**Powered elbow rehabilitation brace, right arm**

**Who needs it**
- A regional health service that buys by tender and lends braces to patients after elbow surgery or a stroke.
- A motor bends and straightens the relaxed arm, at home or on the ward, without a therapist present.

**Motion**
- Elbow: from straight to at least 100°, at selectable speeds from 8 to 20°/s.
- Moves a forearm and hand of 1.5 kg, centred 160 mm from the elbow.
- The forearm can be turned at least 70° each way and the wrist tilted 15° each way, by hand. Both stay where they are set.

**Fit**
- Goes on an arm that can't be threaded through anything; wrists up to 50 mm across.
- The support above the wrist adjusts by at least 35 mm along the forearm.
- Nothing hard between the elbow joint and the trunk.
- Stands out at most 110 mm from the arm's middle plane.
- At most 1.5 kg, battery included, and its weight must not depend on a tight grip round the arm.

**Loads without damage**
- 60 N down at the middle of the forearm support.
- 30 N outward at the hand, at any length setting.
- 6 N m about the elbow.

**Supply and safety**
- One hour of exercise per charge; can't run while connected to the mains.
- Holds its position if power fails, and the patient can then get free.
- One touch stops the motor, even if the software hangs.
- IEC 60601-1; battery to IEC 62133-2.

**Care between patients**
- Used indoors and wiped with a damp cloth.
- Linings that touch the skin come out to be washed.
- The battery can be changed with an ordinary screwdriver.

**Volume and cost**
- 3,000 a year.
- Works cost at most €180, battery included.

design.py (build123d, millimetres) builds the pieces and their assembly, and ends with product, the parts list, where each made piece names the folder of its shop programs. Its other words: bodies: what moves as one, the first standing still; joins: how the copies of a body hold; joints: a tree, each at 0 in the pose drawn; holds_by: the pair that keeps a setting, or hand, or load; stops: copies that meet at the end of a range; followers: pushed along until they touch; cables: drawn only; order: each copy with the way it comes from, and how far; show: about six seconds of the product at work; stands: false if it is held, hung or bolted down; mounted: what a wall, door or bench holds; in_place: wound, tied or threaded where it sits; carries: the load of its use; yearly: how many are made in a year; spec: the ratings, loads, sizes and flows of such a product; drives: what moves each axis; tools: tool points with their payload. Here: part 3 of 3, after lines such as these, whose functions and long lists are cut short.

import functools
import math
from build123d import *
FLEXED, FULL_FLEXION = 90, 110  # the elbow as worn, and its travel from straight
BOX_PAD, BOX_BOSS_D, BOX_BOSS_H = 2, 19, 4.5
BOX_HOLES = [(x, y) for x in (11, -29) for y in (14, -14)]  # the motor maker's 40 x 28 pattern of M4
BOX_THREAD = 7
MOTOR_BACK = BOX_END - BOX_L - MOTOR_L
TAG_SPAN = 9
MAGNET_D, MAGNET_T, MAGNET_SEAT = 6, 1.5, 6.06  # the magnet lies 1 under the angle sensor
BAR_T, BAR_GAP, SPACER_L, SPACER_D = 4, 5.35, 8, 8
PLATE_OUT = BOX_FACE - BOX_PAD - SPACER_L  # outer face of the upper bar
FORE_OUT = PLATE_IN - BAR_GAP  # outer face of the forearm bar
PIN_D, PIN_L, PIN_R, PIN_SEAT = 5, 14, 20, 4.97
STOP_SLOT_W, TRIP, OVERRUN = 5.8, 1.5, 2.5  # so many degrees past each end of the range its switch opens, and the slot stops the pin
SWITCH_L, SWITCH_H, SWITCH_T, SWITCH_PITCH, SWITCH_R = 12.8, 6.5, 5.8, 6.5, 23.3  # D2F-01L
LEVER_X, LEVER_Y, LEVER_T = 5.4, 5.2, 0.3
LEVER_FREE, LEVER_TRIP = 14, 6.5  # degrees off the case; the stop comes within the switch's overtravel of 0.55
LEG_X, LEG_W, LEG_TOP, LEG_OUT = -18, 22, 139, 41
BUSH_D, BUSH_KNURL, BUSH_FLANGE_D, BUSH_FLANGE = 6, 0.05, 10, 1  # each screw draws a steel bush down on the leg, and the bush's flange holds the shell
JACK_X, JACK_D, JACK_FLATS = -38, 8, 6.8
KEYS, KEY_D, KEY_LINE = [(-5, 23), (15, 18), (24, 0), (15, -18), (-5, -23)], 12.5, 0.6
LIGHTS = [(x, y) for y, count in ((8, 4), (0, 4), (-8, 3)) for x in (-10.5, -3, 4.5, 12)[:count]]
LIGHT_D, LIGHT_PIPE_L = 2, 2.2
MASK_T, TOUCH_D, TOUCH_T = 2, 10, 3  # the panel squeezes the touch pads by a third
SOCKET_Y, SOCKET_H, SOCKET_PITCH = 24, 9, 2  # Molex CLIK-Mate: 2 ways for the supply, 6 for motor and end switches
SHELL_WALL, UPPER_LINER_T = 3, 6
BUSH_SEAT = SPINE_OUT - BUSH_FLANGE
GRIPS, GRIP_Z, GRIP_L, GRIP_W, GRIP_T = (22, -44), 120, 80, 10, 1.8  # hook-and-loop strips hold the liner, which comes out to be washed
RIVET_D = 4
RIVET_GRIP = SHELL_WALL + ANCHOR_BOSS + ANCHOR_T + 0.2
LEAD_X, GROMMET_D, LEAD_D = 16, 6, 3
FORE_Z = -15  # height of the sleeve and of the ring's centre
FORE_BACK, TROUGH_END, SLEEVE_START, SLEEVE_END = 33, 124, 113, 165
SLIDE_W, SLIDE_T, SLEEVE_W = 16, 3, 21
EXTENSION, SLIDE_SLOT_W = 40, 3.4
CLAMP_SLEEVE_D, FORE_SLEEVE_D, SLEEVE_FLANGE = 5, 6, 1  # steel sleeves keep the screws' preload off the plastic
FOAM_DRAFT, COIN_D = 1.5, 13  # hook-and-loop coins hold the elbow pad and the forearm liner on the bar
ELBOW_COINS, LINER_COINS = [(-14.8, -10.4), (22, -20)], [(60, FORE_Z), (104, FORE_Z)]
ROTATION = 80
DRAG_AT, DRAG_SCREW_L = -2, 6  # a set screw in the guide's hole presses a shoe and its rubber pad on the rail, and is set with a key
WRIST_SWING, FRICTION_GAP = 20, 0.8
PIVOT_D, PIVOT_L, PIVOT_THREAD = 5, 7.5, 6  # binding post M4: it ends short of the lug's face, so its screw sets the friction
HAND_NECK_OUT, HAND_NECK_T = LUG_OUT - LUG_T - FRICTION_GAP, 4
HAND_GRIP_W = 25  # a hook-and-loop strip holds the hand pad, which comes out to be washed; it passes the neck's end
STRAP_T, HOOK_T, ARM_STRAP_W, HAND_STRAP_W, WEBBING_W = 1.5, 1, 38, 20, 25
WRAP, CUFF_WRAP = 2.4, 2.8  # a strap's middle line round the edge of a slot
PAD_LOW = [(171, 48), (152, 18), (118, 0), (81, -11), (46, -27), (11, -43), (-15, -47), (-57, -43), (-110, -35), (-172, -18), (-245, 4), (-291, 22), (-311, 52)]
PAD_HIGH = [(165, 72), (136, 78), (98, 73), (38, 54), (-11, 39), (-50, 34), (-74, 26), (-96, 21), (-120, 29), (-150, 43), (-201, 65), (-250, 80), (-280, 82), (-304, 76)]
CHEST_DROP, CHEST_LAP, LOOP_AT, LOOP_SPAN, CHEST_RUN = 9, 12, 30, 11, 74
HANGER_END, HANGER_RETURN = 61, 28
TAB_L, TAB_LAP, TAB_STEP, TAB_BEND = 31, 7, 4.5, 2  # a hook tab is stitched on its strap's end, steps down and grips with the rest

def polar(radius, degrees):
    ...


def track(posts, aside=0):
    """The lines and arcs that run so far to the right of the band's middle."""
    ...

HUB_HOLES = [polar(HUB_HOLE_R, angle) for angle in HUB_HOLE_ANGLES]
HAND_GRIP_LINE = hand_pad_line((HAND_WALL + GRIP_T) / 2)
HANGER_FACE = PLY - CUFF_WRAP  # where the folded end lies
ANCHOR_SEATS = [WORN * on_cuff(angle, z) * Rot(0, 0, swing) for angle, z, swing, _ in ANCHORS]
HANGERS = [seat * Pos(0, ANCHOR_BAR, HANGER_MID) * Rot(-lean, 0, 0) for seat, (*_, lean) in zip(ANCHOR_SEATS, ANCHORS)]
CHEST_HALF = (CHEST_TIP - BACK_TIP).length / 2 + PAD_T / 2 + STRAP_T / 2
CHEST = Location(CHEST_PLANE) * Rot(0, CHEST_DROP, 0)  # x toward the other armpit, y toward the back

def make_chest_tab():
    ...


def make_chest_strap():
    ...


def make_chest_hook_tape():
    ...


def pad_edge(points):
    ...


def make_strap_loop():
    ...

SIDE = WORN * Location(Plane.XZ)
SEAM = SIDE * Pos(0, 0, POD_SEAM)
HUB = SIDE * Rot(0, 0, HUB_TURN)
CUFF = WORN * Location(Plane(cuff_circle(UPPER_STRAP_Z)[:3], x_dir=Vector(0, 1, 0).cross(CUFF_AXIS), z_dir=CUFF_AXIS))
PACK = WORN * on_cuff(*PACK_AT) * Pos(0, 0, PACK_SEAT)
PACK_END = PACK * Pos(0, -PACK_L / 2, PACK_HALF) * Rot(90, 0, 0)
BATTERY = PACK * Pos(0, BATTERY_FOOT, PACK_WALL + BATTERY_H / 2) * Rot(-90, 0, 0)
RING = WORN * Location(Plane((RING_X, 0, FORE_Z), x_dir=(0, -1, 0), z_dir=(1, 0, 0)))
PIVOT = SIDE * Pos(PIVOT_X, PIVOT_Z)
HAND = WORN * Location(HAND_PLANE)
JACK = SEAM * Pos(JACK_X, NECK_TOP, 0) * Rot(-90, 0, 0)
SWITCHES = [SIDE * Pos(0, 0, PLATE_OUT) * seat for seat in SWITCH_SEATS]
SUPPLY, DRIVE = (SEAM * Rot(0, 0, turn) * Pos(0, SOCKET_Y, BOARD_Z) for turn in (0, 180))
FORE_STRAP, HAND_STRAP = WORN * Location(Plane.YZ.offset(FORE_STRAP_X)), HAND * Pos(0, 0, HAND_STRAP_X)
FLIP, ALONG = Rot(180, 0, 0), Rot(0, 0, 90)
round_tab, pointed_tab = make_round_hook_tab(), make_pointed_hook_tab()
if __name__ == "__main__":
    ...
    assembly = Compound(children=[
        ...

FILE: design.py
        *[place * Pos(0, HANGER_END - TAB_LAP, STRAP_T / 2 - CUFF_WRAP) * ALONG * round_tab for place in HANGERS],  # Round hook tab
        *[place * Pos(0, HANGER_RETURN - TAB_LAP, HANGER_FACE + STRAP_T / 2) * ALONG * pointed_tab for place in HANGERS],  # Pointed hook tab
        CHEST * make_chest_tab(),  # Chest tab-1
        CHEST * Pos(LOOP_AT + LOOP_SPAN / 2, WRAP - CHEST_HALF, 0) * Rot(90, 0, 0) * make_strap_loop(),  # Strap loop-1
        CHEST * make_chest_strap(),  # Chest strap-1
        CHEST * make_chest_hook_tape(),  # Chest hook tape-1
    ])


def spot(place, x=0, y=0, z=0):
    return list((place * Pos(x, y, z)).position)


def heading(place, x=0, y=0, z=1):
    return list((place * Pos(x, y, z)).position - place.position)


def copies(name, last, first=1):
    return [f"{name}-{k}" for k in range(first, last + 1)]


def put(names, way, travel=40):
    return {"put": [names] if isinstance(names, str) else names, "from": way, "travel": travel}


def made(folder, material, finish):
    return {"folder": folder, "material": material, "finish": finish}


def bought(name, material, finish, grams, **more):
    return {"bought": name, "material": material, "finish": finish, "grams": grams, **more}


def blackened(name):
    return {"bought": name, "finish": "blackened steel"}


def cable(d, finish, start, leaving, between, end, arriving):
    """A cable on the upper arm from one terminal to another; it passes each point between heading from the one before to the next."""
    points = [start, *between, end]
    ways = [list(((Vector(c) - Vector(b)).normalized() + (Vector(b) - Vector(a)).normalized()).normalized()) for a, b, c in zip(points, points[1:], points[2:])]
    return {"d": d, "finish": finish, "through": [["upper arm", point, way] for point, way in zip(points, [leaving, *ways, arriving])]}


def pod_wire(colour, socket, x, between, end, arriving):
    """From one way of a plug on the board; the points between are measured from the pod's seam."""
    return cable(1.1, f"{colour} plastic", spot(socket, x, 0, -1.5 - SOCKET_H), IN, [spot(SEAM, *point) for point in between], end, arriving)


def coil(radius):
    """A motor lead's spare turn, beside the motor."""
    return [(x - 47, 0.8 * k - 21.5, z - 8) for k in range(6) for x, z in [polar(radius, 90 + 90 * k)]]


def switch_tag(k, x):
    return list(Vector(spot(SWITCHES[k], x, -4.3, SWITCH_T / 2)) + Vector(OUT) * 0.6)


OUT, IN, FORWARD, UP = [0, -1, 0], [0, 1, 0], [1, 0, 0], [0, 0, 1]
BACKWARD, DOWN = [-1, 0, 0], [0, 0, -1]
SHELL, CLOTH, ANODISED = "#262628 plastic", "#141416 fabric", "#222224 anodised"
GEARMOTOR = "worm gear motor 5840-31ZY, 12 V 10 rpm, 4.5 N m, 1.65 A, 350 g; box 58 x 40, motor 31 x 60 with suppression capacitors, shaft 8 mm with a 6 mm seat in its rear end"
BEARING = "double-row angular contact ball bearing 3803-2RS, 17 x 26 x 7, static 2.1 kN"
MICROSWITCH = "microswitch D2F-01L with hinge lever, gold contacts and solder terminals, 0.1 A 30 V DC"
BATTERY_PACK = "lithium-ion battery pack 3S 18650, 11.1 V 2.2 Ah, insulated and sleeved, with balancing protection board 3 A, 3 A fuse, thermistor and lead"
LIMBS = ("Upper", "Forearm", "Hand")
PACK_OUT, PACK_IN = heading(PACK), heading(PACK, z=-1)
RISER = [-30, -57]  # the lead rises beside the pack, then loops down into its plug
PLUG_TOP, LEAD_START = spot(JACK, z=33), spot(PACK_END, LEAD_X, 0, 1.5)
LOOP_R = 10.5

# Supply: 11.1 V (9 to 12.6) from the pack, which has its own protection and 3 A fuse ahead of its lead; 3.3 V, up to 60 mA, from the board's regulator.
# Pack to pod: two-core lead with a keyed M8 plug, whose third contact is free; power socket to the board: two wires to J1. To be charged, the plug goes into the socket of its 12.6 V 1 A charger, so the brace can't run on mains.
# Motor rail, 11.1 V: through the board's fuse and a load switch. Elbow motor, 1.65 A rated and limited to 2.05 A: H-bridge on that rail, J2 ways 1 and 2.
# Stop: the start and pause key has a touch latch of its own, which opens the load switch and puts the bridge to sleep without the controller, and is off after any loss of power.
# The latch is fed from the angle sensor's switched 3.3 V, so the controller clears it at the end of a session and when it sleeps or resets; it can never set it.
# End switches, 3.3 V 1.4 mA: J2 ways 3 to 6, closed in the bridge's two inputs; each bars its own direction, and the controller reads both.
# Elbow angle: a magnetic sensor on the board over the shaft's magnet, switched off by a transistor while the controller sleeps. The other four keys, lights and buzzer are on the board.
# Every lead in the pod lies in a loop that lets the cover lift 60 off the base, to plug and unplug it.
CABLES = [
    cable(LEAD_D, "black rubber", spot(BATTERY, LEAD_X), heading(PACK_END),
          [LEAD_START, [(LEAD_START[0] + RISER[0]) / 2, (LEAD_START[1] + RISER[1]) / 2, LEAD_START[2] - LOOP_R], [*RISER, LEAD_START[2]], [*RISER, PLUG_TOP[2] + 4],
           [(PLUG_TOP[0] + RISER[0]) / 2, (PLUG_TOP[1] + RISER[1]) / 2, PLUG_TOP[2] + 4 + LOOP_R], spot(JACK, z=37)], PLUG_TOP, DOWN),
    *[pod_wire(colour, SUPPLY, x, [(x - 5, SOCKET_Y + x, -2), (-13, 32 + x, -6), (-14 + x, 43 - x, -13), (-25, 45 - x, -19 - x), (-39, 42, -20 - x), (-44 + x, 30, -14), (JACK_X - 2.5 * x, 27, -5), (JACK_X - 2.5 * x, 34, 0)],
               spot(JACK, 2.5 * -x, 0, -12.5), UP) for colour, x in (("red", -1), ("black", 1))],
    *[pod_wire(colour, DRIVE, x, [(-x - 7, -22, radius - 8.5), (-30, -21.5, radius - 8), *coil(radius), (-57, -12, low + 3), (-68, side, low), (-86, side, low), (-96, side, -16.5), (-99.2, side, -8)],
               spot(SEAM, MOTOR_BACK - 1.2, side, -1.4), OUT) for colour, x, radius, low, side in (("red", 5, 7.8, -18, -TAG_SPAN), ("black", 3, 6.5, -20, TAG_SPAN))],
    *[pod_wire("yellow", DRIVE, x, [(-x - 6, y, -3), (-40, y, -2), (-47, y, -8.5), (-40, y, -15), (-16, y, -15), last], switch_tag(1, pin), IN)
      for x, y, pin, last in ((1, -24.5, 5.08, (-7, -29, -17.5)), (-1, -23, -5.08, (-2, -22.5, -17)))],
    *[pod_wire("blue", DRIVE, x, [(6 - x, -23, high), (20, -20, high), (23, -10, high), (23, 10, high), (20, 20, high), (8, y, high), (-28, y, -2), (-35, y, -8.5), (-28, y, -15), (-16, y, -15), last],
               switch_tag(0, pin), IN) for x, high, y, pin, last in ((-3, -3, 24.5, 5.08, (-7, 29, -17.5)), (-5, -1.5, 23, -5.08, (-2, 22.5, -17)))],
]

product = {
    "name": "Powered elbow rehabilitation brace (elbow exoskeleton)",
    "yearly": 3000,
    "pieces": {
        "Upper bar": made("upper_bar", "structural steel S355", "#222224 zinc"),
        "Hub": made("hub", "free-cutting steel 11SMnPb30", "zinc steel"),
        "Bearing housing": made("bearing_housing", "aluminium 6061-T6", "aluminium"),
        "Centring ring": made("centring_ring", "aluminium 6061-T6", "aluminium"),
        "Magnet carrier": made("magnet_carrier", "brass C360", "brass"),
        "Nut plate": made("nut_plate", "steel DC01", "zinc steel"),
        "Forearm bar": made("forearm_bar", "aluminium 6061-T6", ANODISED),
        "Extension bar": made("extension_bar", "aluminium 7075-T6", ANODISED),
        "Pod base": made("pod_base", "PA6", SHELL),
        "Pod cover": made("pod_cover", "PA6", SHELL),
        "Key panel": made("key_panel", "acrylic", "#0c0c0e plastic"),
        "Light mask": made("light_mask", "foam", "black foam"),
        "Control board": made("control_board", "FR4", "green plastic"),
        "Upper shell": made("upper_shell", "PA6", SHELL),
        "Upper liner": made("upper_liner", "foam", CLOTH),  # EVA faced with loop fabric and pressed as one
        "Upper strap": made("upper_strap", "fabric", CLOTH),
        "Anchor": made("anchor", "PA6", SHELL),
        "Pack case": made("pack_case", "PA6 V0", SHELL),
        "Pack lid": made("pack_lid", "PA6 V0", SHELL),
        "Cell pad": made("cell_pad", "foam", "black foam"),
        "Forearm shell": made("forearm_shell", "PA6-GF30", SHELL),
        "Forearm liner": made("forearm_liner", "foam", CLOTH),  # EVA faced with loop fabric and pressed as one
        "Elbow pad": made("elbow_pad", "foam", CLOTH),  # EVA faced with fabric and pressed as one
        "Forearm strap": made("forearm_strap", "fabric", CLOTH),
        "Rotation guide": made("rotation_guide", "PA6-GF30", SHELL),
        "Drag pad": made("drag_pad", "rubber NBR", "black rubber"),
        "Drag shoe": made("drag_shoe", "steel DC01", "zinc steel"),
        "Rotating rail": made("rotating_rail", "PA6-GF30", SHELL),
        "Rail cheek": made("rail_cheek", "PA6-GF30", SHELL),
        "Hand shell": made("hand_shell", "PA6-GF30", SHELL),
        "Hand pad": made("hand_pad", "foam", CLOTH),  # fabric-faced EVA sheet
        "Hand strap": made("hand_strap", "fabric", CLOTH),
        "Shoulder pad": made("shoulder_pad", "fabric", CLOTH),  # loop-faced laminate, as it comes on the roll
        "Suspension strap": made("suspension_strap", "fabric", CLOTH),
        "Round hook tab": made("round_hook_tab", "fabric", "#2a2a2c fabric"),
        "Pointed hook tab": made("pointed_hook_tab", "fabric", "#2a2a2c fabric"),
        **{f"{limb} hook tape": made(f"{limb.lower()}_hook_tape", "fabric", "#2a2a2c fabric") for limb in (*LIMBS, "Chest")},
        "Chest tab": made("chest_tab", "fabric", "#2a2a2c fabric"),
        "Chest strap": made("chest_strap", "fabric", CLOTH),
        "Gearbox": bought(GEARMOTOR, "zinc alloy", "zinc alloy", 175,
                          threads=[{"male": False, "d": 4, "pitch": 0.7, "from": [x, y, -BOX_PAD], "to": [x, y, BOX_THREAD - BOX_PAD]} for x, y in BOX_HOLES]),
        "Motor": bought(GEARMOTOR, "nickel steel", "nickel", 156),
        "Output shaft": bought(GEARMOTOR, "steel", "steel", 19),
        "Encoder magnet": bought(f"neodymium magnet {MAGNET_D} x {MAGNET_T}, magnetised across its diameter", "neodymium", "nickel", 0.3),
        "Bearing outer ring": bought(BEARING, "steel", "steel", 8),
        "Bearing inner ring": bought(BEARING, "steel", "steel", 4),
        "Circlip": bought("shaft circlip DIN 471 17 x 1, groove 16.2 x 1.1", "spring steel", "blackened steel", 0.8, flexible=True),
        "Stop pin": {"bought": f"ISO2338 {PIN_D}x{PIN_L}"},
        "Set screw": {"bought": "ISO4026 M3x8"},
        "Drag screw": blackened(f"ISO4026 M3x{DRAG_SCREW_L}"),  # with a nylon locking patch
        "End switch": bought(MICROSWITCH, "pbt", "black plastic", 0.5),
        "Switch lever": bought(MICROSWITCH, "stainless steel", "steel", 0.1),
        "Spacer": bought(f"aluminium round spacer M4 x {SPACER_L}, plain, outside {SPACER_D}", "aluminium", "aluminium", 0.8),
        "Power socket": bought("M8 panel socket with 3 pins, keyed, snap-in, 60 V 4 A, with two flats for a slot in a case", "pbt", "black plastic", 2),
        "Power plug": bought("moulded M8 plug with 3 female contacts, keyed, snap-in, with strain relief, on its lead, 4 A", "pvc", "black rubber", 4),
        "Lead grommet": bought("strain relief bush, moulded on the 3 mm lead", "pvc", "black rubber", 0.3),
        "Supply socket": bought("Molex CLIK-Mate 502443-0270 socket, 2 ways, 3 A", "pa6", "ivory plastic", 0.5),
        "Drive socket": bought("Molex CLIK-Mate 502443-0670 socket, 6 ways, 3 A", "pa6", "ivory plastic", 1),
        "Supply plug": bought("Molex CLIK-Mate 502439-0200 plug with crimp contacts, 2 ways, 3 A", "pbt", "white plastic", 0.2),
        "Drive plug": bought("Molex CLIK-Mate 502439-0600 plug with crimp contacts, 6 ways, 3 A", "pbt", "white plastic", 0.5),
        "Touch pad": bought(f"conductive foam pad {TOUCH_D} x {TOUCH_T}, self-adhesive", "foam", "grey fabric", 0.05),
        "Light pipe": bought(f"clear light pipe {LIGHT_D} x {LIGHT_PIPE_L}", "PC", "white plastic", 0.01),
        "Battery": bought(BATTERY_PACK, "nickel steel", "blue plastic", 145),
        **{f"{edge} binding": bought(f"elastic binding tape 15 mm, by the metre, {pad_edge(points).length:.0f} long", "fabric", "#1c1c1e fabric", 2)
           for edge, points in (("Lower", PAD_LOW), ("Upper", PAD_HIGH))},
        **{f"{side} grip strip": bought(f"hook-and-loop tape {GRIP_W} x {GRIP_L}, both halves self-adhesive, {GRIP_T} thick when closed", "fabric", "#2a2a2c fabric", 0.6) for side in ("Front", "Rear")},
        "Hand grip strip": bought(f"hook-and-loop tape {HAND_GRIP_W} x {sum(edge.length for edge in track(HAND_GRIP_LINE)):.0f}, both halves self-adhesive, {GRIP_T} thick when closed", "fabric", "#2a2a2c fabric", 1.2),
        "Grip coin": bought(f"hook-and-loop coin {COIN_D}, both halves self-adhesive, {GRIP_T} thick when closed", "fabric", "#2a2a2c fabric", 0.1),
        "Strap loop": bought(f"rectangular strap loop for {WEBBING_W} mm webbing", "acetal (POM)", SHELL, 1),
        "Forearm sleeve": bought(f"flanged steel compression sleeve M4, {FORE_SLEEVE_D} x {SHELL_WALL}, flange 8 x {SLEEVE_FLANGE}", "steel", "blackened steel", 0.6),
        "Clamp sleeve": bought(f"steel compression sleeve M3, {CLAMP_SLEEVE_D} x {SHELL_WALL}", "steel", "blackened steel", 0.3),
        "Leg bush": bought(f"flanged steel threaded bush M3, knurled barrel {BUSH_D} x {BUSH_SEAT - LEG_OUT}, flange {BUSH_FLANGE_D} x {BUSH_FLANGE}", "steel", "blackened steel", 1.1,
                           threads=[{"male": False, "d": 3, "pitch": 0.5, "from": [0, 0, BUSH_FLANGE], "to": [0, 0, LEG_OUT - BUSH_SEAT]}]),
        "Pivot post": bought(f"steel binding post M4, barrel {PIVOT_D} x {PIVOT_L}, knurled under its head 9 x 1", "steel", "blackened steel", 0.9,
                             threads=[{"male": False, "d": 4, "pitch": 0.7, "from": [0, 0, 1], "to": [0, 0, -PIVOT_L]}]),
        "Insert": {"bought": "INSERT M3x4"},
        "Rivet": {"bought": f"RIVET {RIVET_D}x{RIVET_GRIP:g}", "finish": "nickel"},
        "Friction washer": bought("rubber washer 5.2 x 12 x 1", "rubber NBR", "black rubber", 0.1),
        "Wave washer": blackened("DIN137 M4"),
        "Pivot screw": bought(f"binding screw M4 x {PIVOT_THREAD} with a low cross-recess head 8 x 2 and a thread lock patch", "steel", "blackened steel", 1.1,
                              threads=[{"male": True, "d": 4, "pitch": 0.7, "from": [0, 0, 0], "to": [0, 0, -PIVOT_THREAD]}]),
        "Gearbox screw": {"bought": "ISO7380 M4x18"},
        "Hub screw": {"bought": "ISO10642 M3x8"},
        "Shell screw": blackened("ISO10642 M3x8"),
        "Forearm screw": blackened("ISO7380 M4x8"),
        "Clamp screw": blackened("ISO7045 M3x10"),
        "Base screw": {"bought": "ISO7045 M3x6"},
        "Switch screw": {"bought": "ISO7045 M2x12"},
        "Switch washer": {"bought": "ISO7089 M2"},
        "Case screw": blackened("TAPPING 2.2x13"),
        "Short screw": blackened("TAPPING 2.2x6.5"),
    },
    "bodies": {
        "upper arm": ["Upper bar-1"],
        "forearm": ["Bearing inner ring-1", "Hub-1", "Circlip-1", "Stop pin-1", "Set screw-1", "Output shaft-1", "Magnet carrier-1", "Encoder magnet-1", "Forearm bar-1", *copies("Hub screw", len(HUB_HOLES)),
                    "Forearm shell-1", *[name for kind in ("Forearm screw", "Forearm sleeve", "Clamp screw", "Clamp sleeve") for name in copies(kind, 2)], "Forearm liner-1", "Forearm strap-1",
                    "Forearm hook tape-1", "Elbow pad-1", *copies("Grip coin", len(ELBOW_COINS + LINER_COINS))],
        "extension": ["Extension bar-1", "Rotation guide-1", "Drag pad-1", "Drag shoe-1", "Drag screw-1"],
        "wrist ring": ["Rotating rail-1", "Rail cheek-1", *copies("Short screw", 6, 4)],
        "hand": ["Hand shell-1", "Pivot post-1", "Friction washer-1", "Wave washer-1", "Pivot screw-1", "Hand pad-1", "Hand grip strip-1", "Hand strap-1", "Hand hook tape-1"],
        "straight lever": ["Switch lever-1"],
        "bent lever": ["Switch lever-2"],
    },
    "joins": [
        *[[name, "Bearing housing-1", "press"] for name in ("Bearing outer ring-1", "Centring ring-1")],
        ["Bearing housing-1", "Upper bar-1", "glue"], ["Magnet carrier-1", "Output shaft-1", "glue"], ["Encoder magnet-1", "Magnet carrier-1", "glue"],  # retaining compound
        ["Bearing inner ring-1", "Hub-1", "press"], ["Stop pin-1", "Hub-1", "press"], ["Circlip-1", "Hub-1", "snap"],
        ["Light mask-1", "Control board-1", "glue"], ["Drag pad-1", "Drag shoe-1", "glue"],
        ["Key panel-1", "Pod cover-1", "glue"],  # a ring of adhesive film, peeled to reach the board's screws
        *[[pipe, "Key panel-1", "glue"] for pipe in copies("Light pipe", len(LIGHTS))],
        *[[pad, "Control board-1", "glue"] for pad in copies("Touch pad", len(KEYS))],
        ["Supply socket-1", "Control board-1", "solder"], ["Drive socket-1", "Control board-1", "solder"],
        ["Supply plug-1", "Supply socket-1", "press"], ["Drive plug-1", "Drive socket-1", "press"],  # they click in by a latch and come out by hand
        ["Power plug-1", "Power socket-1", "press"],  # it snaps in and pulls out by hand
        *[[f"{name}-{k}", host, "press"] for name, host in (("Insert", "Pack case-1"), ("Leg bush", "Upper shell-1")) for k in (1, 2)],  # knurled and melted in
        ["Pivot post-1", "Hand shell-1", "press"],  # knurled and melted in
        ["Rotation guide-1", "Extension bar-1", "overmould"],
        ["Cell pad-1", "Pack lid-1", "glue"],
        *[[f"{side} grip strip-1", name, "glue"] for side in ("Front", "Rear") for name in ("Upper shell-1", "Upper liner-1")],  # each half by its adhesive back; the halves peel apart
        *[["Hand grip strip-1", name, "glue"] for name in ("Hand shell-1", "Hand pad-1")],
        *[[f"Grip coin-{k}", name, "glue"] for k, pad in enumerate(["Elbow pad-1"] * len(ELBOW_COINS) + ["Forearm liner-1"] * len(LINER_COINS), 1) for name in ("Forearm bar-1", pad)],
        *[[f"{limb} strap-1", f"{limb} shell-1", "tie"] for limb in LIMBS],  # looped through the slots, and closed by a seam and by hook tape
        *[[f"Suspension strap-{k}", f"Anchor-{k}", "tie"] for k in (1, 2)], ["Chest strap-1", "Strap loop-1", "tie"],  # looped through and closed by hook tape
        *[[f"Round hook tab-{k}", "Shoulder pad-1", "glue"] for k in (1, 2)],
        *[[f"{limb} hook tape-1", f"{limb} strap-1", "sew"] for limb in (*LIMBS, "Chest")],
        *[[f"{tab} hook tab-{k}", f"Suspension strap-{k}", "sew"] for tab in ("Round", "Pointed") for k in (1, 2)],
        *[[f"{name}-1", "Shoulder pad-1", "sew"] for name in ("Lower binding", "Upper binding", "Chest tab", "Chest strap")],
        ["Strap loop-1", "Chest tab-1", "tie"],  # the tab is sewn shut round the loop
    ],

    "joints": [
        {"name": "elbow", "type": "hinge", "on": "upper arm", "moves": "forearm", "at": spot(SIDE, z=PLATE_OUT), "axis": OUT, "range": [-FLEXED, FULL_FLEXION - FLEXED]},
        {"name": "forearm length", "type": "slide", "on": "forearm", "moves": "extension", "at": spot(SIDE, SLEEVE_END, FORE_Z, FORE_OUT + SLIDE_T / 2), "axis": FORWARD, "range": [0, EXTENSION],
         "holds_by": ["Clamp screw-1", "Extension bar-1"]},
        {"name": "forearm rotation", "type": "hinge", "on": "extension", "moves": "wrist ring", "at": spot(RING), "axis": FORWARD, "range": [-ROTATION, ROTATION], "holds_by": ["Drag pad-1", "Rotating rail-1"]},
        {"name": "wrist", "type": "hinge", "on": "wrist ring", "moves": "hand", "at": spot(PIVOT, z=HAND_NECK_OUT), "axis": OUT, "range": [-WRIST_SWING, WRIST_SWING],
         "holds_by": ["Friction washer-1", "Rotating rail-1"]},
        *[{"name": f"{end} switch", "type": "hinge", "on": "upper arm", "moves": f"{end} lever", "at": spot(place, LEVER_X, LEVER_Y, SWITCH_T / 2), "axis": heading(place),
           "range": [0, LEVER_FREE]} for end, place in zip(("straight", "bent"), SWITCHES)],
    ],
    "stops": [
        {"joint": "elbow", "at": -FLEXED - OVERRUN, "between": ["Stop pin-1", "Upper bar-1"]},
        {"joint": "elbow", "at": FULL_FLEXION - FLEXED + OVERRUN, "between": ["Stop pin-1", "Upper bar-1"]},
        {"joint": "forearm length", "at": 0, "between": ["Extension bar-1", "Clamp screw-2"]},
        {"joint": "forearm length", "at": EXTENSION, "between": ["Extension bar-1", "Clamp screw-1"]},
        *[{"joint": "forearm rotation", "at": way * ROTATION, "between": ["Rotating rail-1", "Rotation guide-1"]} for way in (1, -1)],
        *[{"joint": "wrist", "at": way * WRIST_SWING, "between": ["Hand shell-1", "Rotating rail-1"]} for way in (1, -1)],
    ],
    "followers": [{"joint": f"{end} switch", "between": [f"Switch lever-{k}", "Stop pin-1"], "toward": -1} for k, end in ((1, "straight"), (2, "bent"))],
    "drives": [{"joint": "elbow", "by": ["Gearbox-1", "Output shaft-1"], "rated": 4.5, "peak": 5.8, "speed": 45}],  # the current limit sets the peak; the keys choose 8, 14 or 20 degrees a second; the worm holds without power
    "tools": [{"on": "Forearm shell-1", "at": spot(SIDE, SLEEVE_START + 5, FORE_Z, FORE_OUT + SLIDE_T + SHELL_WALL), "payload_kg": 1.1},  # forearm and hand: 1.5 kg at 160 mm together
              {"on": "Hand shell-1", "at": spot(HAND, -36.5, -23, 0), "payload_kg": 0.4}],
    "cables": CABLES,
    "order": [  # every machine screw goes in with medium thread lock; the wires are soldered to their terminals before the pod and the pack are closed
        {"put": ["Upper bar-1"]},
        {"group": "bearing", "steps": [{"put": ["Bearing housing-1"]}, put(["Bearing outer ring-1", "Bearing inner ring-1"], OUT)]},
        put("@bearing", OUT),  # the gearbox screws, put through its ears, clock it while the compound sets
        {"group": "hub", "steps": [{"put": ["Hub-1"]}, put("Stop pin-1", OUT)]},
        put("@hub", IN),
        put("Circlip-1", OUT),
        put("Centring ring-1", OUT),
        *[put([f"End switch-{k}", f"Switch lever-{k}"], OUT) for k in (1, 2)],
        put(copies("Nut plate", 2), OUT),
        put(copies("Switch washer", 4), IN),
        put(copies("Switch screw", 4), IN),  # tightened with the hub turned to each trip, while it is still free
        put("Pod base-1", OUT),
        put(copies("Base screw", 3), OUT),
        put(copies("Spacer", 2), OUT),
        put(["Gearbox-1", "Motor-1", "Output shaft-1"], OUT, 60),
        put(copies("Gearbox screw", 4), IN),
        put("Set screw-1", heading(HUB, 1, 0, 0)),
        {"group": "magnet", "steps": [{"put": ["Magnet carrier-1"]}, put("Encoder magnet-1", OUT, 10)]},
        put("@magnet", OUT),
        put("Forearm bar-1", IN),
        put(copies("Hub screw", len(HUB_HOLES)), IN),
        put("Power socket-1", OUT),
        {"group": "board", "steps": [{"put": ["Control board-1"]}, put(["Supply socket-1", "Drive socket-1"], IN), put("Light mask-1", OUT), put(copies("Touch pad", len(KEYS)), OUT)]},
        {"group": "cover", "steps": [{"put": ["Pod cover-1"]}, put("@board", OUT), put(copies("Short screw", 3), OUT), put(["Supply plug-1", "Drive plug-1"], IN)]},
        put("@cover", OUT),
        put(copies("Case screw", 2), OUT),
        put(copies("Case screw", 4, 3), IN, 60),
        {"group": "panel", "steps": [{"put": ["Key panel-1"]}, put(copies("Light pipe", len(LIGHTS)), IN, 10)]},
        put("@panel", OUT),
        *[{"group": f"{limb} closure", "steps": [{"put": [f"{limb} strap-1"]}, put(f"{limb} hook tape-1", heading(place), 50)]}
          for limb, place in zip((*LIMBS, "Chest"), (CUFF, FORE_STRAP, HAND_STRAP, CHEST))],
        {"group": "cuff", "steps": [
            {"put": ["Upper shell-1"]}, put(copies("Leg bush", 2), OUT, 15), *[put(f"{name}-{k + 1}", heading(place)) for k, place in enumerate(ANCHOR_SEATS) for name in ("Anchor", "Rivet")]]},
        put("@cuff", OUT, 60),
        put(copies("Shell screw", 2), IN, 20),
        {"put": ["@Upper closure"], "in_place": "threaded"},  # and sewn, while both slots are open on both sides
        {"group": "case", "steps": [{"put": ["Pack case-1"]}, put(copies("Insert", 2), PACK_IN)]},
        put("@case", PACK_OUT),
        put(copies("Shell screw", 4, 3), PACK_IN, 20),
        put(["Battery-1", "Lead grommet-1"], PACK_OUT),
        {"group": "lid", "steps": [{"put": ["Pack lid-1"]}, put("Cell pad-1", PACK_IN)]},
        put("@lid", PACK_OUT),
        put(copies("Case screw", 8, 5), PACK_OUT),
        put("Power plug-1", UP, 20),
        {"put": ["Forearm shell-1"], "path": [[0, -8, 0], [0, 0, -80]]},
        put(copies("Forearm sleeve", 2), OUT),
        put(copies("Forearm screw", 2), OUT),
        {"group": "hand", "steps": [{"put": ["Hand shell-1"]}, put("Pivot post-1", IN, 15)]},
        {"group": "drag", "steps": [{"put": ["Drag shoe-1"]}, put("Drag pad-1", IN, 10)]},
        {"group": "ring", "steps": [
            {"put": ["Extension bar-1"]}, put("Rotation guide-1", FORWARD), put("Drag screw-1", OUT, 15), put("@drag", IN), put("Rotating rail-1", FORWARD),
            {"put": ["Rail cheek-1"], "path": [[-8, 0, 0], [0, 90, 0]]}, put(copies("Short screw", 6, 4), BACKWARD),
            put("Friction washer-1", IN, 15), {"put": ["@hand"], "path": [[0, 6, 0], [60, 0, 0]]}, put("Wave washer-1", OUT), put("Pivot screw-1", OUT)]},
        put("@ring", FORWARD, 90),
        put(copies("Clamp sleeve", 2), OUT),
        put(copies("Clamp screw", 2), OUT),
        {"group": "upper lining", "steps": [{"put": ["Upper liner-1"]}, put(["Front grip strip-1", "Rear grip strip-1"], OUT, 15)]},
        {"put": ["@upper lining"], "path": [[0, 14, 0], [0, 0, 200]]},
        {"group": "elbow lining", "steps": [{"put": ["Elbow pad-1"]}, put(copies("Grip coin", 2), OUT, 15)]},
        put("@elbow lining", IN),
        {"group": "forearm lining", "steps": [{"put": ["Forearm liner-1"]}, put(copies("Grip coin", 4, 3), OUT, 15)]},
        put("@forearm lining", UP, 80),
        {"group": "hand lining", "steps": [{"put": ["Hand pad-1"]}, put("Hand grip strip-1", [0, -1, 1], 15)]},
        {"put": ["@hand lining"], "path": [[0, 3, -3], [60, 0, 6]]},
        *[{"put": [name], "in_place": "threaded"} for name in (*[f"@{limb} closure" for limb in LIMBS[1:]], *copies("Suspension strap", 2))],
        *[put([f"Round hook tab-{k + 1}", f"Pointed hook tab-{k + 1}"], heading(place)) for k, place in enumerate(HANGERS)],
        {"group": "pad", "steps": [{"put": ["Shoulder pad-1"]}, put("Lower binding-1", DOWN), put("Upper binding-1", UP)]},
        put("@pad", IN, 150),
        {"group": "loop", "steps": [{"put": ["Strap loop-1"]}, {"put": ["Chest tab-1"], "in_place": "threaded"}]},
        put("@loop", heading(CHEST, 0, -1, 0)),
        {"put": ["@Chest closure"], "in_place": "threaded"},
    ],
    "show": [
        {"light": True, "seconds": 0.4},
        {"move": {"elbow": -FLEXED}, "seconds": 2},
        {"move": {"elbow": -45, "forearm rotation": 70, "wrist": 15}, "seconds": 1.2},
        {"move": {"elbow": FULL_FLEXION - FLEXED, "forearm rotation": -70, "wrist": -15}, "seconds": 1.8},
        {"move": {"elbow": 0, "forearm rotation": 0, "wrist": 0}, "seconds": 1},
    ],
    "carries": [{"on": ["Forearm shell-1"], "newtons": 11}, {"on": ["Hand shell-1"], "newtons": 4}],  # a forearm and a hand
    "stands": False,
    "mounted": ["Upper liner-1"],  # it is strapped to the wearer's upper arm and hangs from the shoulder
    "spec": {"grams": 1300, "volts": 11.1, "run_hours": 1, "loads": [{"on": "Forearm shell-1", "newtons": 60, "way": DOWN}, {"joint": "elbow", "newton_metres": 6},
                                                                      {"on": "Hand shell-1", "newtons": 30, "way": OUT}]},  # with the ring turned the drive pushes the hand shell sideways, with 21 N at most
}
